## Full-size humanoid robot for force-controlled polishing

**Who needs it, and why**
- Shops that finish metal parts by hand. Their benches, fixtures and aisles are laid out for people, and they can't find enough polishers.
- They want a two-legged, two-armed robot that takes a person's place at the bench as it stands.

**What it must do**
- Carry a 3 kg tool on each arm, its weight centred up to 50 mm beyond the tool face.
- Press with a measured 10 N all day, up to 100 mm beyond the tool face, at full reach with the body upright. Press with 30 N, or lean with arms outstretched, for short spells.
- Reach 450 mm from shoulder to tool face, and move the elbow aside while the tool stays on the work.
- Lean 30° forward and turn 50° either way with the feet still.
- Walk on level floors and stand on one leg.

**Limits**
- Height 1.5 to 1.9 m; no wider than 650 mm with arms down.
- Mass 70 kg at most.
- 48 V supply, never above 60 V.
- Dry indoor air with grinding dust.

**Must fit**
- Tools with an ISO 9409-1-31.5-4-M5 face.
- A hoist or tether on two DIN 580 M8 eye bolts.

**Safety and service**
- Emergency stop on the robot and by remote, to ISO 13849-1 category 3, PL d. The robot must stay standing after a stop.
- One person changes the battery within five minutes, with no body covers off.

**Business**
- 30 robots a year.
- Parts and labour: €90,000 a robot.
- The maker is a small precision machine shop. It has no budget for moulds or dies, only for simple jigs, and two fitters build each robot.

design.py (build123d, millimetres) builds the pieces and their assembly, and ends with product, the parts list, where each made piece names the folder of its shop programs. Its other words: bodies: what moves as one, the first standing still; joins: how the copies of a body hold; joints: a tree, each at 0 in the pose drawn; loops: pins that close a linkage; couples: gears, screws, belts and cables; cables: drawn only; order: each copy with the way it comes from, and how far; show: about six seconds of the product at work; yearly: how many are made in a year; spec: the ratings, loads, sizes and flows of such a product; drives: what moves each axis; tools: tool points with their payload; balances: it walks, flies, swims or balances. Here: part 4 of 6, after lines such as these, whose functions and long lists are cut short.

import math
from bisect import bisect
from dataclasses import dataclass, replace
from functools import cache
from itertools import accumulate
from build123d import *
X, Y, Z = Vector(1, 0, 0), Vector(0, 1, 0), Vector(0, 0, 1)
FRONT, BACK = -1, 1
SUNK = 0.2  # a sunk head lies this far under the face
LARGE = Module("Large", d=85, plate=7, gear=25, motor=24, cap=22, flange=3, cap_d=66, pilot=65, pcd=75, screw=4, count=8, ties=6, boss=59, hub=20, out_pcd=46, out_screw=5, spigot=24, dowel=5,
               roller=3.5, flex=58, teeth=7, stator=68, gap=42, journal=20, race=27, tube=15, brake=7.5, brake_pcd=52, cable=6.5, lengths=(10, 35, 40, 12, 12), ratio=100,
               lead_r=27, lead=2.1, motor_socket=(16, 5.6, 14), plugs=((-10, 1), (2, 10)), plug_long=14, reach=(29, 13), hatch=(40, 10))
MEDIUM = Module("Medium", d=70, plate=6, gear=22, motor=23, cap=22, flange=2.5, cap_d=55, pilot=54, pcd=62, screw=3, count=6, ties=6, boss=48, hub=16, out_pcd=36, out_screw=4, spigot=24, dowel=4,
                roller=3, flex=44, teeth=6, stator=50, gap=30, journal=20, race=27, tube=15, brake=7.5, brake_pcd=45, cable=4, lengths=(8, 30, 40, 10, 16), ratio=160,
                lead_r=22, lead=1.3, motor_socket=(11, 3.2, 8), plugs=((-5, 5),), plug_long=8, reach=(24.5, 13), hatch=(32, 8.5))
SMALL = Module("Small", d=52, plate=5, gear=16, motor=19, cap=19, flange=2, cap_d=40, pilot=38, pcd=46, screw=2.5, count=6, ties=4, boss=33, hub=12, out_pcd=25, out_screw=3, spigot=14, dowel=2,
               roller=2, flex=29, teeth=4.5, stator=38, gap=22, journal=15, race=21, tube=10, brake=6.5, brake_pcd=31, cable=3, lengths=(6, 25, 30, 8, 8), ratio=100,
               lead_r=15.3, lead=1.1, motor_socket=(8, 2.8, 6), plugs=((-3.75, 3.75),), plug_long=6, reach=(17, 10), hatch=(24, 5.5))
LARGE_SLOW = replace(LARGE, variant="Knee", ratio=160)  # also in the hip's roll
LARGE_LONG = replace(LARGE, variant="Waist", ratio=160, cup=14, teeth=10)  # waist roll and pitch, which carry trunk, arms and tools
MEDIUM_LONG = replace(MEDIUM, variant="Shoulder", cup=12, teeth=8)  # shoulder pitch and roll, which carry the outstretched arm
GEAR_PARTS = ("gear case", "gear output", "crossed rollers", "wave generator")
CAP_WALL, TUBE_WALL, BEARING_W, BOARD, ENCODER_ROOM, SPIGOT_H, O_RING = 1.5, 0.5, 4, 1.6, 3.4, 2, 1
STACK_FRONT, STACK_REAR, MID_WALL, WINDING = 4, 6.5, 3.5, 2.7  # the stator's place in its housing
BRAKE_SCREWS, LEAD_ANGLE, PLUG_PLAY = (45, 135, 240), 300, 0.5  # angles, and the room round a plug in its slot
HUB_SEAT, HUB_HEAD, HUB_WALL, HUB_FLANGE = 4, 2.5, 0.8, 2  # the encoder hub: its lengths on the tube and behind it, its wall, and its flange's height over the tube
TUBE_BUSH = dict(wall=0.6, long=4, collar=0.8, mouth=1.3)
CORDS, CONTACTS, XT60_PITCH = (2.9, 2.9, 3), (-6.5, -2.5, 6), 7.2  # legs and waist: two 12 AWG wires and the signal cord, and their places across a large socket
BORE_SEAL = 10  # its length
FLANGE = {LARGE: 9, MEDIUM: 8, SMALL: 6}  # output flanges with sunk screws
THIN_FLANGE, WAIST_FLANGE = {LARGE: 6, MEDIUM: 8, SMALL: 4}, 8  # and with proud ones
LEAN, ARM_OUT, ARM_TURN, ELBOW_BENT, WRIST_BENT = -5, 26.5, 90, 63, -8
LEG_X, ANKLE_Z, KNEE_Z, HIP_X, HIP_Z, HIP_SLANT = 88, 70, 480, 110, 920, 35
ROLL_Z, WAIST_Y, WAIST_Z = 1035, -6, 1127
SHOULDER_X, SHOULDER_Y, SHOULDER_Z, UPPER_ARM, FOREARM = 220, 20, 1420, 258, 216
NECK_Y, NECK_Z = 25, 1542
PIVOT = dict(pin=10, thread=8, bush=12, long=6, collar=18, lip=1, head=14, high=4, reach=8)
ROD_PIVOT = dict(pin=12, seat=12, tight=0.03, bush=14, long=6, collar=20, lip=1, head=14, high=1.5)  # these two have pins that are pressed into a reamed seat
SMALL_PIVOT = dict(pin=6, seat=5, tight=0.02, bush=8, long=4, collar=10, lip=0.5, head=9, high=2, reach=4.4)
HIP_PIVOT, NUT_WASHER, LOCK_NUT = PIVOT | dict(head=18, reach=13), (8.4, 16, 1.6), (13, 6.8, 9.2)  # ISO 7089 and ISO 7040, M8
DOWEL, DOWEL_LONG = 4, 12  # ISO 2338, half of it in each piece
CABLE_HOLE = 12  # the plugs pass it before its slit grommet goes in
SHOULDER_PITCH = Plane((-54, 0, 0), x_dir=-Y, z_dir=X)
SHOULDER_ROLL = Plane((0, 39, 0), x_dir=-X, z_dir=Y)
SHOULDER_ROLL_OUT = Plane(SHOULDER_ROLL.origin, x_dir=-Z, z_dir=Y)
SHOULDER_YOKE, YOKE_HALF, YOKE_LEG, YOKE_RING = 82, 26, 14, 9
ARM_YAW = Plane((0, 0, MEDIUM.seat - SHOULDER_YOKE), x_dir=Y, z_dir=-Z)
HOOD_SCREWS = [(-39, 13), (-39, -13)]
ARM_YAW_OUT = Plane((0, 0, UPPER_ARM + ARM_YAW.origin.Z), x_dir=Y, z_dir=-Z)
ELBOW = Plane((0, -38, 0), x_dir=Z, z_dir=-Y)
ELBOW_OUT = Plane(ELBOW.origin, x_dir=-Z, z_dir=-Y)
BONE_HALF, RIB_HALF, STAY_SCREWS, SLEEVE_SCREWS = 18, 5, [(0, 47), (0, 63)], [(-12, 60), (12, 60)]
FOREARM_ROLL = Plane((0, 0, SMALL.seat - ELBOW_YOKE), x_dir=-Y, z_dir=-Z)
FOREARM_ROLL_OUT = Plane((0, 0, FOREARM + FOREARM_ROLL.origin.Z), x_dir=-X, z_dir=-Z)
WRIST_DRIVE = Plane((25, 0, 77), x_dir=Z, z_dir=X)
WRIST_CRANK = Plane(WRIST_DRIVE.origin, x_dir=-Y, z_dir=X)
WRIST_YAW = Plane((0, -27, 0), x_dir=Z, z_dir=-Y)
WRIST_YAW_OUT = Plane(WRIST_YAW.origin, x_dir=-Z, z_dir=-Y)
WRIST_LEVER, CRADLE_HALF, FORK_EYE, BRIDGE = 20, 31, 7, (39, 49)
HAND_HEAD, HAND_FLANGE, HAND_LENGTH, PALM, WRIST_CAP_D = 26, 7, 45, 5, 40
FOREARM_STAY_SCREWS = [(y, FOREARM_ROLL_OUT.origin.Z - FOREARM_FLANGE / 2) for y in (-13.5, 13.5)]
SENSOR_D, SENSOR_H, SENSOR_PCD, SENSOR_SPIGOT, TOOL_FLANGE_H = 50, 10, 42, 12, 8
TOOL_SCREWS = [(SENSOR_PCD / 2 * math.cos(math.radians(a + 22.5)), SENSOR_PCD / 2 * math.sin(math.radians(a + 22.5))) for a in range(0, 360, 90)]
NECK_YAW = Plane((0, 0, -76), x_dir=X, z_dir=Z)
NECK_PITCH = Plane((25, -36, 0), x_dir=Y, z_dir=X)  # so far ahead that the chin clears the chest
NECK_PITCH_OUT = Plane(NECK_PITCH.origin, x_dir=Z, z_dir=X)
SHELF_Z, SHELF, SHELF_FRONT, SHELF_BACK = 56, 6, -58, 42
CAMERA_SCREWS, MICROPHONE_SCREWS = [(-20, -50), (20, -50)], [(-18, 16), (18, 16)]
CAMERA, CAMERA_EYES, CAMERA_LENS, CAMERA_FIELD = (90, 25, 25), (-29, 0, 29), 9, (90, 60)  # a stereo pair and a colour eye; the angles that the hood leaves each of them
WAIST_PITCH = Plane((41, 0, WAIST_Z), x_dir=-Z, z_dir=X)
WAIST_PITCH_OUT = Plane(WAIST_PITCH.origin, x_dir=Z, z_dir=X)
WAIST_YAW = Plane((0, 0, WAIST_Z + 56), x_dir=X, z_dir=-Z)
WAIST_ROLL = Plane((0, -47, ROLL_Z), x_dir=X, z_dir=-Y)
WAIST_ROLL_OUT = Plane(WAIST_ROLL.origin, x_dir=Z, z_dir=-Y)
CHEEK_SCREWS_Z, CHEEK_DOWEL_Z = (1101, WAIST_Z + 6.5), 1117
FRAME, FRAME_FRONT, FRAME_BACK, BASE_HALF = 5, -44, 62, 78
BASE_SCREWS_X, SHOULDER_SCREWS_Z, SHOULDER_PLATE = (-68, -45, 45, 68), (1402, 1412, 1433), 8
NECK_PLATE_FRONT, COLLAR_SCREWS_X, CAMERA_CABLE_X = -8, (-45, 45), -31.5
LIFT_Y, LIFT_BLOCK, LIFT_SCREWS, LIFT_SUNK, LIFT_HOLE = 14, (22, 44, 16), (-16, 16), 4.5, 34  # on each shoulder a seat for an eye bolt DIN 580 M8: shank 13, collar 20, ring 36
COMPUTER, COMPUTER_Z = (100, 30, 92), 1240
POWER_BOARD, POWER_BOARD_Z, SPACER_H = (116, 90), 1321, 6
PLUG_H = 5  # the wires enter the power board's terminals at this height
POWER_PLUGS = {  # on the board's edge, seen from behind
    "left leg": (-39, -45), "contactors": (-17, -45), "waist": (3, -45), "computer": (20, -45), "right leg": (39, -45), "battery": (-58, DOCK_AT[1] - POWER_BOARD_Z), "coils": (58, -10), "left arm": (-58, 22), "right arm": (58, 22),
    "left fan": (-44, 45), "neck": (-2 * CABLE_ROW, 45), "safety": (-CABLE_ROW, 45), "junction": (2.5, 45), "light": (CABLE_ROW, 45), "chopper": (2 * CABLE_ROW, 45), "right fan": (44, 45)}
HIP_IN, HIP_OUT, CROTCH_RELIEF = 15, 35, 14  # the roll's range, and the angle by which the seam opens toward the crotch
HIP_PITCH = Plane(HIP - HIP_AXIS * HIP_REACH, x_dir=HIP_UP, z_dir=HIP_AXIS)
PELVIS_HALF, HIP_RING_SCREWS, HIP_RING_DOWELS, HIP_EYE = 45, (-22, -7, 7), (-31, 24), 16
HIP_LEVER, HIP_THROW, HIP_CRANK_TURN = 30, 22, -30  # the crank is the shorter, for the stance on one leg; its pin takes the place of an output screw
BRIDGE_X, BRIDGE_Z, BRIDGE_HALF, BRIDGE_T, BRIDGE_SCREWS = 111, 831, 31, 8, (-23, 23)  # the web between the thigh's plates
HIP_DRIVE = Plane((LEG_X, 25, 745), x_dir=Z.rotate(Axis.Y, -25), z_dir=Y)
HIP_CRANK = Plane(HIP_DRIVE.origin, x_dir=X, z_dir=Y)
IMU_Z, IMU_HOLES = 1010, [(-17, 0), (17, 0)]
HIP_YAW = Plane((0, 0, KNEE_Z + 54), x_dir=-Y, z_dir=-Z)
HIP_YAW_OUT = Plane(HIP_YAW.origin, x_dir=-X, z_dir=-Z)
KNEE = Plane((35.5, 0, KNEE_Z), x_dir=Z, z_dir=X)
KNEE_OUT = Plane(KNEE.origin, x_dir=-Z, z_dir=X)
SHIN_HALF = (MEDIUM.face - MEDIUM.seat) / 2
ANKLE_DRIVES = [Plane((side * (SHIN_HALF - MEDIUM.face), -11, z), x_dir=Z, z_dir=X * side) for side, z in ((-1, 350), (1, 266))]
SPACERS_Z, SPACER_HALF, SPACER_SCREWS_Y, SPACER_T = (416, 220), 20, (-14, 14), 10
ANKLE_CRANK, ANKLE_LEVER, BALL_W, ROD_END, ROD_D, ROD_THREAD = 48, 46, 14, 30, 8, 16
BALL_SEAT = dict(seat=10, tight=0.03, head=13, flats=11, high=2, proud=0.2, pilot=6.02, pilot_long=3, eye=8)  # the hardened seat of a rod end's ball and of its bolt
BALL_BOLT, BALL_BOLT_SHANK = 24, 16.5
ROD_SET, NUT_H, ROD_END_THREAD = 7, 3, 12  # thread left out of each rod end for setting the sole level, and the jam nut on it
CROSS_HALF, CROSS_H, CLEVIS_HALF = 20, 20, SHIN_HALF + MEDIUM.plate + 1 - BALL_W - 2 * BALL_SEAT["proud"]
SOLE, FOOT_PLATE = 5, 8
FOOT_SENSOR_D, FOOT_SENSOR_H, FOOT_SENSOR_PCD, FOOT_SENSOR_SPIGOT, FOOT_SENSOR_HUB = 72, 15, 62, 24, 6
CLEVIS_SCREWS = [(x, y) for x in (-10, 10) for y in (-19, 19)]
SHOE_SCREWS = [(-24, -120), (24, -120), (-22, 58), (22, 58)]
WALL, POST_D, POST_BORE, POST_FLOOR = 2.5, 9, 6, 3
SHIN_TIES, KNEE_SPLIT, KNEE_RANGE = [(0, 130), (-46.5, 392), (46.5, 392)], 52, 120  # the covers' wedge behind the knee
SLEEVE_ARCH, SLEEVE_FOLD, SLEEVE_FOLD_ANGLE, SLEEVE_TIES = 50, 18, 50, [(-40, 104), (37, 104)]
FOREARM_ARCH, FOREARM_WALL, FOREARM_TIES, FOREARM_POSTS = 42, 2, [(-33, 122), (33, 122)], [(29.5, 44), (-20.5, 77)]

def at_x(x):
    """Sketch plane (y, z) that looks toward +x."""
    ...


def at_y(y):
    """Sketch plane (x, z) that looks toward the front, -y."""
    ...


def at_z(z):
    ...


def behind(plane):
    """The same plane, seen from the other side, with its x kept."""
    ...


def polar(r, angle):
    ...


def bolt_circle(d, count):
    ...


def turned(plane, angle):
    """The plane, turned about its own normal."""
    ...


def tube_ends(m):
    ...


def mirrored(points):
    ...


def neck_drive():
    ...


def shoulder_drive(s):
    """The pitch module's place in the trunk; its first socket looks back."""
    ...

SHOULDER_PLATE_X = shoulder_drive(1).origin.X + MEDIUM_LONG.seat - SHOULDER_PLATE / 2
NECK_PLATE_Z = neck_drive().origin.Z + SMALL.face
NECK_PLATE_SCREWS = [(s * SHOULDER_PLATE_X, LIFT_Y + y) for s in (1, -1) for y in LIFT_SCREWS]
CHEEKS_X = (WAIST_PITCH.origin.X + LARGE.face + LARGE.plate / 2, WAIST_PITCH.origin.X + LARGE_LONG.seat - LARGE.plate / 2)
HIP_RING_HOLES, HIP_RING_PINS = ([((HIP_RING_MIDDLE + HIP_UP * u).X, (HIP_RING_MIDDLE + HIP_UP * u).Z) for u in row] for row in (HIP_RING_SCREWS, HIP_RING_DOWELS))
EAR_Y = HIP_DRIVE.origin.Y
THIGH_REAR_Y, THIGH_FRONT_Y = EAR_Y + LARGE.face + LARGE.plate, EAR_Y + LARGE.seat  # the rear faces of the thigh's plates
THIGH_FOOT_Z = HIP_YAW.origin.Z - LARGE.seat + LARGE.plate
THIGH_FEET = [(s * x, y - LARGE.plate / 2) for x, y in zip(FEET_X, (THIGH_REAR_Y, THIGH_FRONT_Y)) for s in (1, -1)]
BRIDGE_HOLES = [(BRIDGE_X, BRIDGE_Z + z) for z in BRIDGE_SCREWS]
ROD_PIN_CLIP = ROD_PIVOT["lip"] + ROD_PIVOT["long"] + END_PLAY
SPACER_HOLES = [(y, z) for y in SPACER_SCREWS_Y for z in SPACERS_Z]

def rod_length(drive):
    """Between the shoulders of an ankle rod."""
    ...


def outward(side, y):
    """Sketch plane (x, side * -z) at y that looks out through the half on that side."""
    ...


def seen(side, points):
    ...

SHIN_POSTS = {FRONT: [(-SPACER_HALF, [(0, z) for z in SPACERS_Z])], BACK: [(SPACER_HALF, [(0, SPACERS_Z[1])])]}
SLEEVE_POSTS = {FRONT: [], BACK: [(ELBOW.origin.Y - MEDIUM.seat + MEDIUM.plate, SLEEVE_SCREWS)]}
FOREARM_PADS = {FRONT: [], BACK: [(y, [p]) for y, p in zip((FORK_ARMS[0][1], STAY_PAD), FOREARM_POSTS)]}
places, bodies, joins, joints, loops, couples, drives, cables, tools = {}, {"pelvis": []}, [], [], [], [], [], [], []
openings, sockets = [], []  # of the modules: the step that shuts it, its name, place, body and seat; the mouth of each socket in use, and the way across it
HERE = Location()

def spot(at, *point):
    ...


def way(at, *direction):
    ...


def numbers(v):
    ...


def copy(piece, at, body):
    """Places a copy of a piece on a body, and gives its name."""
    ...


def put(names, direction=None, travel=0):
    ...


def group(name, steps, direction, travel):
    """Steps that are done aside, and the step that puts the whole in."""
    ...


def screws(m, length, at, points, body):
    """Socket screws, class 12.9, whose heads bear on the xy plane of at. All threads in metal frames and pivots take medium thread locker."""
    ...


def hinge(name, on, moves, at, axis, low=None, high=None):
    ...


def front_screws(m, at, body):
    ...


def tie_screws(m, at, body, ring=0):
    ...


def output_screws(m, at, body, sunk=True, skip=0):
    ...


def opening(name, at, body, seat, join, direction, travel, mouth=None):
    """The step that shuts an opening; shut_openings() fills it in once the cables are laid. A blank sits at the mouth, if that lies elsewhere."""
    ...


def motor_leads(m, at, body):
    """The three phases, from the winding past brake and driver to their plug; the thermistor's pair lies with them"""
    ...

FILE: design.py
def module(m, joint, at, out, fixed, moving, rating, tied=True, turns=None, also=None):
    """A joint module that drives joint: its housing at at on the body fixed, its output at out on the body moving. Gives the steps that build it."""
    rotor, front, rear, size = f"{joint} rotor", way(at, 0, 0, 1), way(at, 0, 0, -1), "Small " * (m is SMALL)
    part = lambda piece, body, z=-m.cup, y=0: copy(f"{m.name} {piece}", (out if body == moving else at) * Pos(0, y, z), body)  # all behind the gear is the same with any gear
    own = lambda piece, body: copy(f"{m.variant if m.cup or m.variant and piece in GEAR_PARTS else m.name} {piece}", out if body == moving else at, body)
    case, rollers, output, wave, shaft, tube = (own(*p) for p in (("gear case", fixed), ("crossed rollers", fixed), ("gear output", moving), ("wave generator", rotor), ("rotor shaft", rotor), ("cable tube", moving)))
    stator, brake, driver, shell, lid, inner_seal = (part(p, fixed) for p in ("stator", "brake", "driver", "housing", "cap", "input seal"))
    seal, hatch, o_ring = part("lip seal", fixed, 0), part("hatch plug", fixed, y=m.hatch[1]), part("O ring", fixed, m.wall - 0.4 * O_RING)
    magnets, disc, fast_ring, slow_ring = *(part(p, rotor) for p in ("magnet ring", "brake disc", "motor encoder ring")), part("output encoder ring", moving)
    hub, liner = (copy(f"{size}{piece}".capitalize(), out * Pos(0, 0, tube_ends(m)[0] - z), moving) for piece, z in (("encoder hub", 0), ("tube bush", HUB_HEAD)))
    kind = "Bearing 6702" if m is SMALL else "Bearing 6704"
    bearings = [[copy(f"{kind} outer ring", at * Pos(0, 0, z), body), copy(f"{kind} inner ring", at * Pos(0, 0, z), rotor)] for z, body in ((-m.hub, moving), (m.wall + MID_WALL - BEARING_W, fixed))]
    joins.extend([[stator, shell, "glue"], [magnets, shaft, "glue"], [tube, output, "glue"], [hub, tube, "glue"], [slow_ring, hub, "glue"], [liner, hub, "press"], [fast_ring, shaft, "glue"], [wave, shaft, "press"], [disc, shaft, "press"],
                  [seal, case, "press"], [inner_seal, case, "press"], [hatch, lid, "snap"], [bearings[0][0], output, "glue"], [bearings[1][0], shell, "glue"], [bearings[0][1], shaft, "press"], [bearings[1][1], shaft, "press"]])
    turning = next(j for j in joints if j["name"] == (turns or joint))
    sense = round(front.dot(Vector(turning["axis"]))) * (1 if turning["moves"] == moving else -1)
    hinge(rotor, fixed, rotor, spot(at, 0, 0, m.wall + MID_WALL - BEARING_W / 2), front)
    couples.append({"follows": rotor, "drive": turning["name"], "ratio": -m.ratio * sense, "between": [wave, output], "unit": True})
    drives.append({"joint": joint, "by": [stator, magnets], "rated": rating[0], "peak": rating[1], "speed": rating[2], "brake": True} | ({"with": also} if also else {}))
    motor_leads(m, at, fixed)
    far = -m.end + 10
    return [put(shell), put(bearings[1], front, far), put(stator, front, far),
            *group(f"{joint} rotor group", [put(shaft), put(magnets, rear, far), put(inner_seal, front, far), put(wave, front, far), put(bearings[0], front, far)], front, far),
            *group(f"{joint} gear", [put([case, rollers, output]), put(seal, front, 20)], front, far), put([brake, disc], rear, 30), put(fast_ring, rear, 20),
            *group(f"{joint} tube", [put(hub), put(slow_ring, front, 10), put(tube, front, 10)], rear, far),  # bonded and cured aside, each against its shoulder
            opening(f"{m.name} bore", out * Pos(0, 0, m.port / 2), moving, tube, "press", rear, far, out * Pos(0, 0, tube_ends(m)[1] - BORE_SEAL / 2)), put(driver, rear, 20),
            screws(2, 16, at * Pos(0, 0, m.deck) * Rot(180, 0, 0), [polar(m.brake_pcd / 2, -a) for a in BRAKE_SCREWS], fixed),
            put(o_ring, rear, 30), put(lid, rear, 30), {"put": [liner], "path": [numbers(rear * (TUBE_BUSH["long"] + 0.3)), numbers(way(at, 0, 1, 0) * 2), numbers(rear * 12)]}, put(hatch, rear, 10),
            *[opening(f"{m.name} port", at * Plane((s * m.reach[0], 0, m.port), x_dir=Y * s, z_dir=X * s).location, fixed, lid, "glue", rear, 15) for s in (1, -1)], *([tie_screws(m, at, fixed)] if tied else [])]


def bush(p, at, body, seat):
    """A flanged bush, pressed into seat along the z of at."""
    joins.append([name := copy("Small bush" if p is SMALL_PIVOT else "Rod bush" if p is ROD_PIVOT else "Bush", at, body), seat, "press"])
    return put(name, way(at, 0, 0, -1), 12)


def pressed(piece, at, body, seat, sense=1):
    """A pin that is pressed into seat; it comes from that side along the z of at."""
    joins.append([name := copy(piece, at, body), seat, "press"])
    return put(name, way(at, 0, 0, sense), 22)


def dowel(point, direction, body, seat):
    """A dowel in a face of seat that looks in that direction."""
    return pressed("Dowel", facing(point - direction * (DOWEL_LONG / 2), direction), body, seat)


def grommets(hole, body, seat, *ats):
    names = [copy(f"Grommet {hole} mm", at, body) for at in ats]
    joins.extend([name, seat, "glue" if hole == LARGE.spigot else "snap"] for name in names)
    return put(names, way(ats[0], 0, 0, 1), 10)


def pivot(p, at, body):
    """The shoulder screw for the bush at at."""
    return put(copy("Shoulder screw", at * Pos(0, 0, -p["lip"]), body), way(at, 0, 0, 1), 22)


def facing(origin, direction):
    return Plane(origin, z_dir=direction).location


def cover_screws(at, side, y, points, body):
    return screws(3, 8, at * outward(side, y).offset(POST_FLOOR).location, seen(side, points), body)


def inserts(at, side, y, points, body, shell):
    """Heat-set inserts in a face of shell that looks toward that side."""
    names = [copy("Insert", at * outward(side, y).location * Pos(*p), body) for p in seen(side, points)]
    joins.extend([name, shell, "press"] for name in names)  # knurled, and melted in with an iron
    return put(names, way(at, 0, side, 0), 8)


def covers(name, at, body, posts, ties=(), seam=0, nuts=FRONT, s=1, more=()):
    """Both halves of a shell with their screws. nuts: the half with the ties' inserts; s = -1 mirrors the posts; more: for a side, what gives the steps that are done aside on that half."""
    steps = []
    for side, half in ((BACK, "back"), (FRONT, "front")):
        shell = copy(f"{name.capitalize()} {half}", at, body)
        aside = [inserts(at, -side, seam, ties, body, shell)] if ties and side == nuts else []
        aside += more[side](shell) if side in more else []
        steps += group(f"{shell} group", [put(shell), *aside], way(at, 0, side, 0), 130) if aside else [put(shell, way(at, 0, side, 0), 130)]
        steps += [cover_screws(at, side, y, [(s * x, z) for x, z in points], body) for y, points in posts[side]]
    return steps + ([cover_screws(at, -nuts, seam, ties, body)] if ties else [])


def glued(piece, at, body, to, direction):
    joins.append([name := copy(piece, at, body), to, "glue"])
    return put(name, direction, 40)


def cable(d, *corners, finish="black rubber"):
    """A cable along corners (body, point), bent at each with a radius of a little over three diameters."""
    points = [p for _, p in corners]
    ways = [(b - a).normalized() for a, b in zip(points, points[1:])]
    through = [(corners[0][0], points[0], ways[0])]
    for (body, p), come, go in zip(corners[1:], ways, ways[1:]):
        reach = 3.15 * d * math.tan(math.radians(come.get_angle(go)) / 2)
        for q, w in ((p - come * reach, come), (p + go * reach, go)):
            if (q - through[-1][1]).length > 1.5 or ((q - through[-1][1]).length > 0.3 and w is go):
                through.append((body, q, w))
    if (points[-1] - through[-1][1]).length < 1.5:
        through.pop()
    through.append((corners[-1][0], points[-1], ways[-1]))
    cables.append({"d": d, "finish": finish, "through": [[body, numbers(p), numbers(w)] for body, p, w in through]})


def leads(*corners, across=X, d=1.2, pitch=2.5):
    """A red and a black wire side by side, at the pitch of their plug."""
    for side, colour in ((1, "red"), (-1, "black")):
        cable(d, *[(body, p + across * (side * pitch / 2)) for body, p in corners], finish=f"{colour} plastic")


def harness(*corners, signal=(), joins=0):
    """Two 12 AWG wires and the signal cord, laced together from socket to socket, where each goes to its contact.
    With signal: the wires come from the power board, and the cord along these corners of its own to the corner joins."""
    names, points = zip(*corners)
    ways = [(b - a).normalized() for a, b in zip(points, points[1:])]
    runs = [0, *accumulate((b - a).length for a, b in zip(points, points[1:]))]
    first, last = (next((across for mouth, across in sockets if (mouth - end).length < 1), X) for end in (points[0], points[-1]))
    across = [first]
    for come, go in zip(ways, ways[1:]):
        across.append(across[-1] - (come + go) * (across[-1].dot(go) / (1 + come.dot(go))))
    twist = math.degrees(math.atan2(across[-1].cross(last).dot(ways[-1]), across[-1].dot(last)))
    for k, (d, contact, angle) in enumerate(zip(CORDS, CONTACTS, (210, 90, 330))):
        laced = []
        for name, p, come, go, side, run in zip(names[1:], points[1:], ways, ways[1:], across, runs[1:]):
            off = side.rotate(Axis((0, 0, 0), come), angle + twist * run / runs[-1]) * (LARGE.cable - max(CORDS)) / 2
            laced.append((name, p + off - come * (off.dot(come + go) / come.dot(come + go))))
        out = lambda name, mouth, along, room: [(name, mouth), (name, mouth + along * 4.5)][:1 + (room > 17.5)]  # straight through the port's seal
        start = out(names[0], points[0] + first * ((k - 0.5) * XT60_PITCH if signal else contact), ways[0], runs[1])
        end = out(names[-1], points[-1] + last * contact, -ways[-1], runs[-1] - runs[-2])
        cable(d, *([*signal, *laced[joins - 1:]] if signal and k == 2 else start + laced), *end[::-1])


def on(body, at, *points):
    return [(body, spot(at, *p)) for p in points]


def plug(m, at, body, side=1, straight=0, shift=0):
    """From an outer socket, straight out to the first bend."""
    r = m.reach[0]
    sockets.append((spot(at, side * r, 0, m.port), way(at, 0, side, 0)))
    return on(body, at, (side * r, side * shift, m.port), (side * (r + (straight or 3.2 * m.cable)), side * shift, m.port))


def hollow(m, at, out, fixed, moving, high, off=0):
    """From the inner socket through the hollow shaft, to a bend that high over the output and off from its axis against the slot."""
    sockets.append((spot(at, 0, m.reach[1], m.port), way(at, -1, 0, 0)))
    return on(fixed, at, (0, m.reach[1], m.port), (0, -min(0.6 * m.cable, 2.5), m.port)) + on(moving, out, *[(0, 0, m.port / 2 + z) for z in (-6, 6)], (-off, 0, high))


GEAR_BEARS = {LARGE: (47, 110), LARGE_SLOW: (47, 123), LARGE_LONG: (87, 229), MEDIUM: (28, 64), MEDIUM_LONG: (40, 92), SMALL: (5.4, 19)}
LEG_DRIVE, KNEE_DRIVE, WAIST_DRIVE = (*GEAR_BEARS[LARGE], 336), (*GEAR_BEARS[LARGE_SLOW], 210), (85, 157, 90)
SHOULDER_DRIVE, ARM_DRIVE, SMALL_DRIVE = (40, 78, 120), (*GEAR_BEARS[MEDIUM], 150), (GEAR_BEARS[SMALL][0], 12, 180)
HIP_ROLL_DRIVE = (62, 157, 150)  # the knee's gear, through crank and lever
ANKLE_PITCH_DRIVE = (2 * ARM_DRIVE[0] * ANKLE_LEVER // ANKLE_CRANK, 2 * ARM_DRIVE[1] * ANKLE_LEVER // ANKLE_CRANK, 200)
ANKLE_ROLL_DRIVE = (27, 63, 260)

WAIST = Pos(0, WAIST_Y, 0)
TRUNK = WAIST * Pos(0, 0, WAIST_Z) * Rot(LEAN, 0, 0) * Pos(0, 0, -WAIST_Z)
SIDES = {1: "left", -1: "right"}
ANKLE_RODS = ("Long ankle rod", "Short ankle rod")


def arm_places(s):
    """Frames at the shoulder (bracket, yoke), the elbow (upper arm, yoke), and the wrist (forearm, hand)."""
    centre = TRUNK * Pos(s * SHOULDER_X, SHOULDER_Y, SHOULDER_Z)
    yoke = centre * Rot(0, -s * ARM_OUT, 0)
    upper = yoke * Pos(0, 0, -UPPER_ARM)
    elbow = upper * Rot(0, s * ELBOW_BENT, 0)
    wrist = elbow * Pos(0, 0, -FOREARM)
    return centre * Rot(0, 90 - 90 * s, 0), yoke, upper, elbow, wrist, wrist * Rot(0, s * WRIST_BENT, 0)


def arm(s):
    """One arm, from the trunk's shoulder plate to the tool flange."""
    n, L, M, S, P = SIDES[s], MEDIUM_LONG, MEDIUM, SMALL, SMALL_PIVOT
    bracket, yoke, upper, elbow, wrist, hand = arm_places(s)
    shoulder_b, yoke_b, upper_b, elbow_b, fore_b, crank_b, link_b, cradle_b, hand_b = (f"{n} {b}" for b in ("shoulder", "shoulder yoke", "upper arm", "elbow yoke", "forearm", "wrist crank", "wrist link", "wrist cradle", "hand"))
    pitch, roll, yaw, bend = TRUNK * shoulder_drive(s).location, bracket * SHOULDER_ROLL.location, yoke * ARM_YAW.location, upper * ELBOW.location
    pitch_out, roll_out, yaw_out, bend_out = bracket * SHOULDER_PITCH.location, yoke * SHOULDER_ROLL_OUT.location, upper * ARM_YAW_OUT.location, elbow * ELBOW_OUT.location
    twist, tilt, wave = elbow * FOREARM_ROLL.location, wrist * WRIST_DRIVE.location, wrist * WRIST_YAW.location
    twist_out, tilt_out, wave_out = wrist * FOREARM_ROLL_OUT.location, wrist * WRIST_CRANK.location, hand * WRIST_YAW_OUT.location
    across, back, down, along = way(wrist, 1, 0, 0), way(yoke, 0, 1, 0), way(yoke, 0, 0, -1), way(wrist, 0, 0, -1)
    x = CRADLE_HALF + P["lip"]
    eyes = [wrist * facing((x * side, 0, 0), X * side) for side in (1, -1)]
    pins = [wrist * facing((x, -WRIST_LEVER, z), X) for z in (WRIST_DRIVE.origin.Z, 0)]

    hinge(f"{n} shoulder pitch", "trunk", shoulder_b, pitch.position, X, -170, 60)
    hinge(f"{n} shoulder roll", shoulder_b, yoke_b, yoke.position, back * -s, -10 - ARM_OUT, 140 - ARM_OUT)
    hinge(f"{n} arm yaw", yoke_b, upper_b, yaw.position, down * s, -120 - ARM_TURN, 120 - ARM_TURN)
    hinge(f"{n} elbow", upper_b, elbow_b, elbow.position, back * s, -ELBOW_BENT, 125 - ELBOW_BENT)
    hinge(f"{n} forearm roll", elbow_b, fore_b, twist.position, along * s, -150, 150)
    hinge(f"{n} wrist pitch", fore_b, cradle_b, wrist.position, across, -60, 60)
    hinge(f"{n} wrist yaw", cradle_b, hand_b, wrist.position, back * s, -45 - WRIST_BENT, 45 - WRIST_BENT)
    hinge(crank_b, fore_b, crank_b, tilt.position, across)
    hinge(link_b, crank_b, link_b, spot(pins[0], 0, 0, 2), across)
    loops.append({"between": [link_b, cradle_b], "at": numbers(spot(pins[1], 0, 0, 2)), "axis": numbers(across)})

    flange = hand * Pos(0, 0, -HAND_LENGTH - SENSOR_H - TOOL_FLANGE_H) * Rot(180, 0, 0)
    hand_bracket = copy("Hand bracket", hand, hand_b)
    hand_steps = [put(hand_bracket), put(copy("Force sensor", hand * Pos(0, 0, -HAND_LENGTH - SENSOR_H), hand_b), way(hand, 0, 0, -1), 15),
                  screws(3, 10, hand * Pos(0, 0, PALM - HAND_LENGTH), bolt_circle(SENSOR_PCD, 4), hand_b),
                  put(tool := copy("Tool flange", flange, hand_b), way(hand, 0, 0, -1), 15), screws(3, 10, flange * Pos(0, 0, -3 - SUNK), TOOL_SCREWS, hand_b)]
    tools.append({"on": tool, "at": numbers(flange.position), "payload_kg": 3})
    cradle, lever = copy("Wrist cradle", wrist, cradle_b), copy("Wrist crank", tilt_out, crank_b)
    pin = lambda at, body, seat: pressed("Wrist pin", at * Pos(0, 0, -P["lip"]), body, seat)
    wrist_steps = [put(cradle),
                   *group(f"{n} wrist yaw module", module(S, f"{n} wrist yaw", wave, wave_out, cradle_b, hand_b, SMALL_DRIVE), back, 50), front_screws(S, wave, cradle_b),
                   *group(f"{n} hand", hand_steps, -back, 70), output_screws(S, wave_out, hand_b), glued("Wrist cap", wave_out * Pos(0, 0, HAND_FLANGE), hand_b, hand_bracket, -back)]
    frame, stay, link = copy("Forearm frame", wrist, fore_b), copy("Forearm stay", wrist, fore_b), copy("Wrist link", wrist * Plane((x, -WRIST_LEVER, WRIST_DRIVE.origin.Z), x_dir=-Z, z_dir=X).location, link_b)
    fore_steps = [put(copy("Elbow yoke", elbow, elbow_b)),
                  *group(f"{n} forearm roll module", module(S, f"{n} forearm roll", twist, twist_out, elbow_b, fore_b, SMALL_DRIVE, tied=False), along, 25), tie_screws(S, twist, elbow_b, S.plate),
                  put(frame, along, 15), output_screws(S, twist_out, fore_b), bush(P, eyes[0], fore_b, frame),
                  *group(f"{n} wrist pitch module", module(S, f"{n} wrist pitch", tilt, tilt_out, fore_b, crank_b, SMALL_DRIVE, tied=False, turns=crank_b), -across, 60), front_screws(S, tilt, fore_b),
                  *group(f"{n} forearm stay", [put(stay), bush(P, eyes[1], fore_b, stay)], -across, 25),
                  *group(f"{n} wrist", wrist_steps, along, 70), *[pin(eye, cradle_b, cradle) for eye in eyes],
                  tie_screws(S, tilt, fore_b, S.plate), screws(4, 12, wrist * behind(at_x(WRIST_DRIVE.origin.X + S.seat - S.plate)).location, seen(BACK, FOREARM_STAY_SCREWS), fore_b),  # tightened once the pins have set the fork's bushes in line
                  *group(crank_b, [put(lever), *group(f"{n} wrist link", [put(link), *[bush(P, at, link_b, link) for at in pins]], across, 15), pin(pins[0], crank_b, lever)], across, 20),  # pressed aside, with the crank's back on the anvil
                  output_screws(S, tilt_out, crank_b), pin(pins[1], cradle_b, cradle)]  # the anvil bears on the cradle's far side
    upper_steps = [put(copy("Shoulder yoke", yoke, yoke_b)),
                   *group(f"{n} arm yaw module", module(M, f"{n} arm yaw", yaw, yaw_out, yoke_b, upper_b, ARM_DRIVE, tied=False), down, 30), tie_screws(M, yaw, yoke_b, YOKE_RING),
                   put(copy("Upper arm bone", upper, upper_b), down, 15), output_screws(M, yaw_out, upper_b, sunk=False),
                   *group(f"{n} elbow module", module(M, f"{n} elbow", bend, bend_out, upper_b, elbow_b, ARM_DRIVE, tied=False), back, 70), front_screws(M, bend, upper_b),
                   put(copy("Elbow stay", upper, upper_b), back, 30), tie_screws(M, bend, upper_b, M.plate),
                   screws(5, 16, upper * behind(at_y(ELBOW.origin.Y - M.seat + M.plate)).location, [(x, -z) for x, z in STAY_SCREWS], upper_b)]

    cable(4, *hollow(L, pitch, pitch_out, "trunk", shoulder_b, 11, 3), *plug(L, roll, shoulder_b, straight=18.5)[::-1])
    cable(4, *hollow(L, roll, roll_out, shoulder_b, yoke_b, 5, 3), *plug(M, yaw, yoke_b, straight=15.5)[::-1])
    cable(4, *hollow(M, yaw, yaw_out, yoke_b, upper_b, 13), *plug(M, bend, upper_b, straight=55)[::-1])
    cable(3, *hollow(M, bend, bend_out, upper_b, elbow_b, 5, 3), *plug(S, twist, elbow_b, straight=26)[::-1])
    cable(3, *hollow(S, twist, twist_out, elbow_b, fore_b, 4, 2), *plug(S, tilt, fore_b, straight=14)[::-1])
    cable(3, *plug(S, tilt, fore_b, -1), *on(fore_b, wrist, (-31, 20, 47), (-9, 20, 47), (-9, -4, 47), (11, -4, 47)), *on(cradle_b, wrist, (11, 22, 45)), *plug(S, wave, cradle_b, straight=15)[::-1])  # a loop for the wrist's pitch
    cable(3, *hollow(S, wave, wave_out, cradle_b, hand_b, 4, 2), *on(hand_b, hand, (0, -31, -33), (0, 0, -33), (0, 0, 1.5 - HAND_LENGTH)))

    outward = way(pitch, 0, 0, 1)
    return [*group(f"{n} shoulder pitch module", module(L, f"{n} shoulder pitch", pitch, pitch_out, "trunk", shoulder_b, SHOULDER_DRIVE, tied=False), outward, 30), tie_screws(L, pitch, "trunk", SHOULDER_PLATE)], [
        put(copy("Shoulder bracket", bracket, shoulder_b), outward, 15), output_screws(M, pitch_out, shoulder_b, sunk=False),
        *group(f"{n} shoulder roll module", module(L, f"{n} shoulder roll", roll, roll_out, shoulder_b, yoke_b, SHOULDER_DRIVE), -back, 70), front_screws(M, roll, shoulder_b),
        *group(f"{n} upper arm", upper_steps, back, 90), output_screws(M, roll_out, yoke_b),
        *group(f"{n} forearm", fore_steps, -back, 90), output_screws(M, bend_out, elbow_b),
        *covers(f"{n} sleeve", upper, upper_b, SLEEVE_POSTS, [(s * x, z) for x, z in SLEEVE_TIES]), *covers("forearm sleeve", wrist, fore_b, FOREARM_PADS, FOREARM_TIES)]


def hood(s):
    at, body = TRUNK * Pos(s * SHOULDER_X, SHOULDER_Y, SHOULDER_Z), f"{SIDES[s]} shoulder"
    return [put(copy(f"{SIDES[s].capitalize()} shoulder hood", at, body), way(at, 0, 0, 1), 110), cover_screws(at, BACK, SHOULDER_ROLL.origin.Y - 1, [(s * x, z) for x, z in HOOD_SCREWS], body)]


def sided(s, plane):
    """The place of a plane of the left side, on either side."""
    flip = lambda v: (s * v.X, v.Y, v.Z)
    return Plane(flip(plane.origin), x_dir=flip(plane.x_dir), z_dir=flip(plane.z_dir)).location


def lower_leg(s):
    """From the knee's output down; both legs are alike."""
    n, M, P, at = SIDES[s], MEDIUM, PIVOT, Pos(s * LEG_X, 0, 0)
    shin, cross, foot = (f"{n} {b}" for b in ("shin", "ankle cross", "foot"))
    ankle, axes = at * Pos(0, 0, ANKLE_Z), (f"{n} ankle pitch", f"{n} ankle roll")
    hinge(axes[0], shin, cross, ankle.position, X, -40, 30)
    hinge(axes[1], cross, foot, ankle.position, Y * -s, -20, 20)
    eyes = {side: ankle * facing((side * SHIN_HALF, 0, 0), X * side) for side in (1, -1)}
    lugs = [ankle * facing((0, side * (CROSS_HALF + P["lip"]), 0), Y * side) for side in (1, -1)]
    upper, lower = (at * drive.location for drive in ANKLE_DRIVES)
    modules, rods, seats, clevis = [], [], [], copy("Ankle clevis", ankle, foot)
    for k, (drive, rating) in enumerate(zip(ANKLE_DRIVES, (ANKLE_PITCH_DRIVE, ANKLE_ROLL_DRIVE))):
        side, crank_b, rod_b = round(drive.z_dir.X), f"{axes[k]} crank", f"{axes[k]} rod"
        out = at * Plane(drive.origin, x_dir=Y, z_dir=drive.z_dir).location
        ahead, drop = ANKLE_LEVER - drive.origin.Y - ANKLE_CRANK, drive.origin.Z - ANKLE_Z
        bottom = at * Pos(side * (CLEVIS_HALF + BALL_SEAT["proud"] + BALL_W / 2), ANKLE_LEVER, ANKLE_Z) * Rot(math.degrees(math.atan2(ahead, drop)), 0, 0)
        top, middle = (bottom * Pos(0, 0, math.hypot(ahead, drop) * share) for share in (1, 0.5))
        hinge(crank_b, shin, crank_b, out.position, X)
        joints.append({"name": rod_b, "type": "ball", "on": crank_b, "moves": rod_b, "at": numbers(top.position), "axis": [1, 0, 0]})
        loops.append({"between": [rod_b, foot], "type": "ball", "at": numbers(bottom.position), "axis": [1, 0, 0]})
        modules.append(group(f"{axes[k]} module", module(M, axes[k], at * drive.location, out, shin, crank_b, rating, tied=False, turns=crank_b, also=axes[1 - k]), -X, 90))
        nuts = [put(copy("Jam nut", end * Pos(0, 0, -ROD_END - NUT_H), rod_b), way(end, 0, 0, 1), 15) for end in (top, bottom * Rot(180, 0, 0))]
        ends = [put([copy("Rod end", end, rod_b), copy("Rod end ball", end, body)], way(end, 0, 0, 1), 15) for end, body in ((top, crank_b), (bottom * Rot(180, 0, 0), foot))]
        lever, faces = copy("Ankle crank", out, crank_b), [end * Plane((sense * BALL_W / 2, 0, 0), x_dir=Z, z_dir=X * -sense).location for end, sense in ((top, side), (bottom, -side))]
        joins.append([seat := copy("Ball seat", faces[1], foot), clevis, "press"])
        seats.append({"put": [seat], "path": [numbers(X * -side * (FLANGE[M] + 1)), [0, 30, 0]]})
        rods[:0] = [*group(crank_b, [put(lever), pressed("Ball seat", faces[0], crank_b, lever, -1)], X * side, 15), output_screws(M, out, crank_b),
                    *group(rod_b, [put(copy(ANKLE_RODS[k], middle * Pos(0, 0, -rod_length(drive) / 2), rod_b)), *nuts, *ends], Y, 60),
                    *[put(copy("Ball bolt", face * Pos(0, 0, BALL_W), body), way(face, 0, 0, 1), BALL_BOLT + 8) for face, body in zip(faces, (crank_b, foot))]]
    plate, sensor = copy("Foot plate", at, foot), at * Pos(0, 0, SOLE + FOOT_PLATE)
    foot_steps = [put(clevis), *[bush(P, lug, foot, clevis) for lug in lugs], put(copy("Ankle cross", ankle, cross), Z, 30), *[pivot(P, lug, cross) for lug in lugs], *seats,
                  put(copy("Foot sensor", sensor, foot), -Z, 15), screws(5, 16, sensor * behind(at_z(FOOT_SENSOR_H - FOOT_SENSOR_HUB)).location, CLEVIS_SCREWS, foot),
                  put(plate, -Z, 15), screws(5, 12, at * behind(at_z(SOLE + 5 + SUNK)).location, bolt_circle(FOOT_SENSOR_PCD, 6), foot), glued("Sole", at, foot, plate, -Z),
                  put(copy("Shoe", at, foot), Z, 90), screws(3, 8, at * Pos(0, 0, SOLE + FOOT_PLATE + POST_FLOOR), SHOE_SCREWS, foot)]
    main, other = copy("Shin main plate", at, shin), copy("Shin side plate", at, shin)
    spacer_screws = lambda side: screws(4, 16, at * Plane((side * (SHIN_HALF + M.plate), 0, 0), x_dir=Y * side, z_dir=X * side).location, SPACER_HOLES, shin)
    level = sum(drive.origin.Z for drive in ANKLE_DRIVES) / 2
    cable(4, *plug(M, upper, shin, -1, level_gap := upper.position.Z - level - M.reach[0]), *plug(M, lower, shin, 1, level_gap)[::-1])
    cable(3, *plug(M, lower, shin, -1, 30), *on(shin, at, (-35, -8, 150), (-35, 6, 118), (-36, -16, 80), (-30, -38, 70)), *on(foot, at, (-8, -40, 44)), *on(foot, sensor, (0, -56, 22), (0, -56, FOOT_SENSOR_HUB), (0, -4 - FOOT_SENSOR_D / 2, FOOT_SENSOR_HUB)))
    liner = lambda side, seat: grommets(CABLE_HOLE, shin, seat, at * facing((side * SHIN_HALF, ANKLE_DRIVES[0].origin.Y, level), X * -side))
    return [put(main), bush(P, eyes[1], shin, main), liner(1, main), put([copy("Shin spacer", at * Pos(0, 0, z), shin) for z in SPACERS_Z], -X, 20), spacer_screws(1),
            *modules[0], *modules[1], front_screws(M, lower, shin),
            *group(f"{n} shin side", [put(other), bush(P, eyes[-1], shin, other), liner(-1, other)], -X, 30), front_screws(M, upper, shin), spacer_screws(-1), tie_screws(M, upper, shin, M.plate), tie_screws(M, lower, shin, M.plate),
            *group(foot, foot_steps, -Z, 40), *[pivot(P, eye, cross) for eye in eyes.values()], *rods]


def hip_and_leg(s):
    """Gives the steps for the hip's module in the pelvis, and those for the leg."""
    n, N, L, P, at = SIDES[s], SIDES[s].capitalize(), LARGE, PIVOT, Pos(s * LEG_X, 0, 0)
    hip, thigh, crank_b, rod_b, knee_b, shin = (f"{n} {b}" for b in ("hip", "thigh", "hip crank", "hip rod", "knee bracket", "shin"))
    pitch, roll, roll_out = (sided(s, plane) for plane in (HIP_PITCH, HIP_DRIVE, HIP_CRANK))
    pitch_out, slant = pitch * Rot(0, 0, 60 + 30 * s), way(pitch, 0, 0, 1)
    yaw, yaw_out, knee, knee_out = (at * plane.location for plane in (HIP_YAW, HIP_YAW_OUT, KNEE, KNEE_OUT))
    centre, ear, R, crank_out = Vector(s * HIP_X, 0, HIP_Z), EAR_Y + FLANGE[L], ROD_PIVOT, roll_out * Rot(0, 0, HIP_CRANK_TURN)
    pins = [facing((s * x, ear + R["lip"], z), Y) for x, z in ((LEG_X + HIP_THROW, HIP_DRIVE.origin.Z), (HIP_X + HIP_LEVER, HIP_Z))]
    eyes = [facing(centre + Y * y, -Y) for y in (THIGH_REAR_Y, THIGH_FRONT_Y)]

    hinge(f"{n} hip pitch", "pelvis", hip, pitch.position, slant * s, -100, 30)
    hinge(f"{n} hip roll", hip, thigh, centre, Y * -s, -HIP_IN, HIP_OUT)
    hinge(f"{n} hip yaw", thigh, knee_b, yaw.position, Z * s, -40, 40)
    hinge(f"{n} knee", knee_b, shin, knee.position, X, 0, KNEE_RANGE)
    hinge(crank_b, thigh, crank_b, roll.position, Y)
    hinge(rod_b, crank_b, rod_b, spot(pins[0], 0, 0, 3), Y)
    loops.append({"between": [rod_b, hip], "at": numbers(spot(pins[1], 0, 0, 3)), "axis": [0, 1, 0]})

    rear, front = copy(f"{N} thigh rear plate", HERE, thigh), copy(f"{N} thigh front plate", HERE, thigh)
    bridge, lever, link = copy("Thigh bridge", Pos(s * BRIDGE_X, 0, BRIDGE_Z), thigh), copy("Hip crank", roll_out, crank_b), copy(f"{N} hip link", pitch, hip)
    bridge_steps = [put(bridge), *[dowel(Vector(s * BRIDGE_X, y, BRIDGE_Z), Y * side, thigh, bridge) for side, y in ((FRONT, THIGH_FRONT_Y), (BACK, THIGH_REAR_Y - L.plate))]]
    bridge_screws = lambda side, y: screws(5, 16, outward(side, y).location, seen(side, [(s * x, z) for x, z in BRIDGE_HOLES]), thigh)
    rod_pins = [pressed("Rod pin", pin * Pos(0, 0, -R["lip"]), body, seat, -1) for pin, body, seat in zip(pins, (crank_b, hip), (lever, link))]
    clips = [put(copy("E clip", pin * Pos(0, 0, ROD_PIN_CLIP - R["lip"]), body), way(pin, -1, 0, 0), 20) for pin, body in zip(pins, (crank_b, hip))]
    joins.extend([clip["put"][0], pin["put"][0], "snap"] for clip, pin in zip(clips, rod_pins))
    hip_pin = [put(copy("Hip pin", facing(centre + Y * ear, -Y), hip)), put(copy("Thrust washer", facing(centre + Y * (THIGH_FRONT_Y - L.plate), -Y), hip), Y, 90)]
    rod = copy("Hip rod", Plane(pins[0].position, x_dir=pins[1].position - pins[0].position, z_dir=Y).location, rod_b)
    seat_steps = [put(copy("Thigh seat", at, thigh)), *group(f"{n} hip yaw module", module(L, f"{n} hip yaw", yaw, yaw_out, thigh, knee_b, LEG_DRIVE, tied=False), -Z, 30), tie_screws(L, yaw, thigh, L.plate)]
    leg_steps = [put(rear), bush(P, eyes[0], thigh, rear), *group(f"{n} thigh bridge", bridge_steps, -Y, 20), bridge_screws(BACK, THIGH_REAR_Y),
                 *group(f"{n} hip roll module", module(LARGE_SLOW, f"{n} hip roll", roll, crank_out, thigh, crank_b, HIP_ROLL_DRIVE, tied=False, turns=crank_b), -Y, 30), front_screws(L, roll, thigh),
                 *group(f"{n} thigh front", [put(front), bush(P, eyes[1], thigh, front)], -Y, 30), tie_screws(L, roll, thigh, L.plate), bridge_screws(FRONT, THIGH_FRONT_Y - L.plate),
                 *group(f"{n} thigh seat", seat_steps, -Z, 30), screws(4, 10, at * behind(at_z(THIGH_FOOT_Z - L.plate + 4 + SUNK)).location, [(x, -y) for x, y in THIGH_FEET], thigh),
                 *group(crank_b, [put(lever), rod_pins[0]], Y, 15), output_screws(L, crank_out, crank_b, skip=1),
                 put(copy("Knee bracket", at, knee_b), -Z, 15), output_screws(L, yaw_out, knee_b, sunk=False),
                 *group(f"{n} knee module", module(LARGE_SLOW, f"{n} knee", knee, knee_out, knee_b, shin, KNEE_DRIVE), -X, 90), front_screws(L, knee, knee_b),
                 *group(shin, lower_leg(s), X, 90), output_screws(L, knee_out, shin)]

    front_y = roll.position.Y + L.port
    harness(*hollow(L, pitch, pitch_out, "pelvis", hip, 14), *on(thigh, HERE, (s * 86, 0, 876), (s * 82, front_y, 828)), *plug(L, roll, thigh, straight=23)[::-1])
    harness(*plug(L, roll, thigh, -1, 18), *on(thigh, at, (0, -47, 660)), *plug(L, yaw, thigh, straight=18)[::-1])
    harness(*hollow(L, yaw, yaw_out, thigh, knee_b, 6.5, 1), *plug(L, knee, knee_b, straight=18.5)[::-1])
    cable(4, *hollow(L, knee, knee_out, knee_b, shin, 4.5, 3), *on(shin, knee_out, (80, 0, 4.5)), *plug(MEDIUM, at * ANKLE_DRIVES[0].location, shin, straight=8)[::-1])

    ring = [put(holder := copy("Hip ring", pitch, "pelvis")), *[dowel(Vector(s * x, side * PELVIS_HALF, z), Y * side, "pelvis", holder) for x, z in HIP_RING_PINS for side in (FRONT, BACK)],
            *group(f"{n} hip pitch module", module(L, f"{n} hip pitch", pitch, pitch_out, "pelvis", hip, LEG_DRIVE), -slant, 30), front_screws(L, pitch, "pelvis")]
    return group(f"{n} hip ring", ring, Y, 110), [
        *group(f"{n} hip link", [put(link), rod_pins[1]], slant, 15), output_screws(L, pitch_out, hip), grommets(L.spigot, hip, link, pitch * Pos(0, 0, FLANGE[L])),
        *group(f"{n} leg", leg_steps, X * s, 90), *group(f"{n} hip pin", hip_pin, -Y, 100),
        put(copy("Nut washer", facing(centre + Y * ear, Y), hip), Y, 20), put(copy("Lock nut", facing(centre + Y * (ear + NUT_WASHER[2]), Y), hip), Y, 20),
        *group(rod_b, [put(rod), *[bush(R, pin, rod_b, rod) for pin in pins]], Y, 20), *clips,
        *covers("shin", at, shin, SHIN_POSTS, SHIN_TIES)]


def fitted(piece, at, body, holes, length=8, high=3):
    """A unit that is screwed down through its own ears."""
    return [put(copy(piece, at, body), way(at, 0, 0, 1), 30), screws(3, length, at * Pos(0, 0, high), holes, body)]


def on_back(x, z, y=FRAME_BACK + FRAME):
    return Plane((x, y, z), x_dir=-X, z_dir=Y).location

def pelvis_and_legs():
    L, roll, roll_out = LARGE, WAIST * WAIST_ROLL.location, WAIST * WAIST_ROLL_OUT.location
    hinge("waist roll", "pelvis", "waist yoke", roll.position, Y, -15, 15)
    rings, legs = zip(*map(hip_and_leg, SIDES))
    plate_screws = lambda side: screws(4, 12, outward(side, side * (PELVIS_HALF + L.plate)).location, seen(side, mirrored(HIP_RING_HOLES)), "pelvis")
    imu_y = PELVIS_HALF + L.plate + 6
    cable(CORDS[-1], *plug(LARGE_LONG, roll, "pelvis", straight=14, shift=CONTACTS[-1]), *on("pelvis", HERE, (43, imu_y, 1044), (0, imu_y, 1044), (0, imu_y, IMU_Z + 12)), finish="green plastic")
    return [put(copy("Pelvis front plate", HERE, "pelvis")),
            *group("waist roll module", module(LARGE_LONG, "waist roll", roll, roll_out, "pelvis", "waist yoke", WAIST_DRIVE), Y, 30), front_screws(L, roll, "pelvis"),
            *rings[0], *rings[1], plate_screws(FRONT), put(copy("Pelvis back plate", HERE, "pelvis"), Y, 20), plate_screws(BACK),
            *fitted("Inertial sensor", on_back(0, IMU_Z, PELVIS_HALF + L.plate), "pelvis", IMU_HOLES), *legs[0], *legs[1]]


def waist():
    L, yoke = LARGE, "waist yoke"
    roll, pitch, pitch_out, yaw = WAIST * WAIST_ROLL.location, WAIST * WAIST_PITCH.location, TRUNK * WAIST_PITCH_OUT.location, TRUNK * WAIST_YAW.location
    up = way(TRUNK, 0, 0, 1)
    hinge("waist pitch", yoke, "waist", pitch.position, X, -10 - LEAN, 35 - LEAN)
    hinge("waist yaw", "waist", "trunk", yaw.position, up, -60, 60)
    cheeks, fork = [copy(f"Waist {end} cheek", WAIST, yoke) for end in ("gear", "cap")], copy("Waist yoke", WAIST, yoke)
    dowels = [dowel(spot(WAIST, x, WAIST_ROLL.origin.Y, CHEEK_DOWEL_Z), -Y, yoke, seat) for x, seat in zip(CHEEKS_X, cheeks)]
    gimbal = [put(cheeks[0]), *group("waist pitch module", module(LARGE_LONG, "waist pitch", pitch, pitch_out, yoke, "waist", WAIST_DRIVE, tied=False), -X, 30), front_screws(L, pitch, yoke),
              put(cheeks[1], -X, 30), tie_screws(LARGE_LONG, pitch, yoke, L.plate), *dowels, put(fork, -Y, 15),
              screws(5, 12, WAIST * at_y(WAIST_ROLL.origin.Y).offset(FLANGE[L] - 5 - SUNK).location, [(x, z) for x in CHEEKS_X for z in CHEEK_SCREWS_Z], yoke)]
    base = [put(copy("Trunk base", TRUNK, "trunk")), *group("waist yaw module", module(L, "waist yaw", yaw, yaw, "trunk", "waist", (*LEG_DRIVE[:2], 120)), up, 30), front_screws(L, yaw, "trunk"),
            put(copy("Waist pitch bracket", TRUNK, "waist"), -up, 15), screws(L.out_screw, 16, yaw * Pos(0, 0, WAIST_FLANGE), bolt_circle(L.out_pcd, 6), "waist")]
    harness(*hollow(L, yaw, yaw, "trunk", "waist", 6.5, 1), *on("waist", TRUNK, (WAIST_PITCH.origin.X + 15, 0, WAIST_YAW.origin.Z - 6.5)), *hollow(LARGE_LONG, pitch, pitch_out, yoke, "waist", 15)[::-1])
    harness(*plug(LARGE_LONG, pitch, yoke, straight=18), *on("pelvis", HERE, (-66, 24, 1068)), *plug(LARGE_LONG, roll, "pelvis", -1, 37)[::-1])
    return [*group("waist gimbal", gimbal, -Y, 110), output_screws(L, WAIST * WAIST_ROLL_OUT.location, yoke), glued("Waist cap", roll * Pos(0, 0, FLANGE[L]), yoke, fork, -Y),
            *group("trunk base", base, X, 100), output_screws(L, pitch_out, "waist")]


def lifting_places():
    return [TRUNK * Pos(s * SHOULDER_PLATE_X, LIFT_Y, NECK_PLATE_Z + SMALL.plate) for s in SIDES]


def neck_and_head():
    S, head, up = SMALL, TRUNK * Pos(0, NECK_Y, NECK_Z), way(TRUNK, 0, 0, 1)
    yaw, yaw_out, pitch, pitch_out = TRUNK * neck_drive().location, head * turned(NECK_YAW, 180).location, head * NECK_PITCH.location, head * NECK_PITCH_OUT.location
    hinge("neck yaw", "trunk", "neck", yaw.position, up, -70, 70)
    hinge("neck pitch", "neck", "head", pitch.position, X, -25, 35)
    top, shelf, camera_back = TRUNK * Pos(0, 0, NECK_PLATE_Z + S.plate), head * Pos(0, 0, SHELF_Z + SHELF), CAMERA_SCREWS[0][1] + CAMERA[1] / 2
    plate = [put(copy("Neck plate", TRUNK, "trunk")), *group("neck yaw module", module(S, "neck yaw", yaw, yaw_out, "trunk", "neck", SMALL_DRIVE), -up, 30), front_screws(S, yaw, "trunk")]
    camera, microphones = (copy(piece, shelf * Pos(0, holes[0][1], 0), "head") for piece, holes in (("Depth camera", CAMERA_SCREWS), ("Microphone array", MICROPHONE_SCREWS)))
    units = [put(copy("Head frame", head, "head")), put([camera, microphones], up, 20),
             screws(3, 10, head * behind(at_z(SHELF_Z)).location, [(x, -y) for x, y in CAMERA_SCREWS + MICROPHONE_SCREWS], "head"), glued("Camera hood", head, "head", camera, way(head, 0, -1, 0))]
    cable(3, *hollow(S, yaw, yaw_out, "trunk", "neck", 16), *on("neck", head, (-24, -4, -34)), *plug(S, pitch, "neck", straight=15)[::-1])
    cable(4, *on("head", head, (-8, camera_back, 74), (-8, -14, 74), (-8, -6, 36), (8, 26, 12)), *on("neck", head, (8, 26, -36), (-22, 20, -46)),  # the camera's own Ethernet, with a loop in the collar
          *on("trunk", TRUNK, (CAMERA_CABLE_X, NECK_Y, 1480), (CAMERA_CABLE_X, NECK_Y, 1430), (-16, -30, 1428), (-16, -70, 1428), (-54, -68, 1380), (-54, -66, 1325), (-40, -66, 1305), (-40, -66, COMPUTER_Z + COMPUTER[2] / 2)), finish="blue plastic")
    cable(3, *on("head", shelf, (14, camera_back, 5), (14, MICROPHONE_SCREWS[0][1] - 10, 5)))
    return [*group("neck plate", plate, up, 80), put([copy("Lifting block", at, "trunk") for at in lifting_places()], up, 20), screws(4, 25, top * Pos(0, 0, LIFT_BLOCK[2] - LIFT_SUNK), NECK_PLATE_SCREWS, "trunk"),
            put(copy("Neck collar", top * Pos(0, NECK_Y, 0), "trunk"), up, 20), screws(3, 8, top * Pos(0, NECK_Y, POST_FLOOR), [(x, 0) for x in COLLAR_SCREWS_X], "trunk"),
            put(copy("Neck bracket", head, "neck"), up, 70), output_screws(S, yaw_out, "neck", sunk=False),
            {"group": "neck pitch module", "steps": module(S, "neck pitch", pitch, pitch_out, "neck", "head", SMALL_DRIVE)}, {"put": ["@neck pitch module"], "path": [[-10, 0, 0], numbers(up * 70)]}, front_screws(S, pitch, "neck"),
            *group("head", units, X, 90), output_screws(S, pitch_out, "head")]


def terminal(name, straight):
    """From a terminal of the power board, straight out to the first bend."""
    x, y = POWER_PLUGS[name]
    out = Vector(x, 0) if abs(x) == POWER_BOARD[0] / 2 else Vector(0, y)
    start = Vector(x, y, BOARD + PLUG_H)
    return on("trunk", TRUNK * on_back(0, POWER_BOARD_Z) * Pos(0, 0, SPACER_H), start, start + out.normalized() * straight)
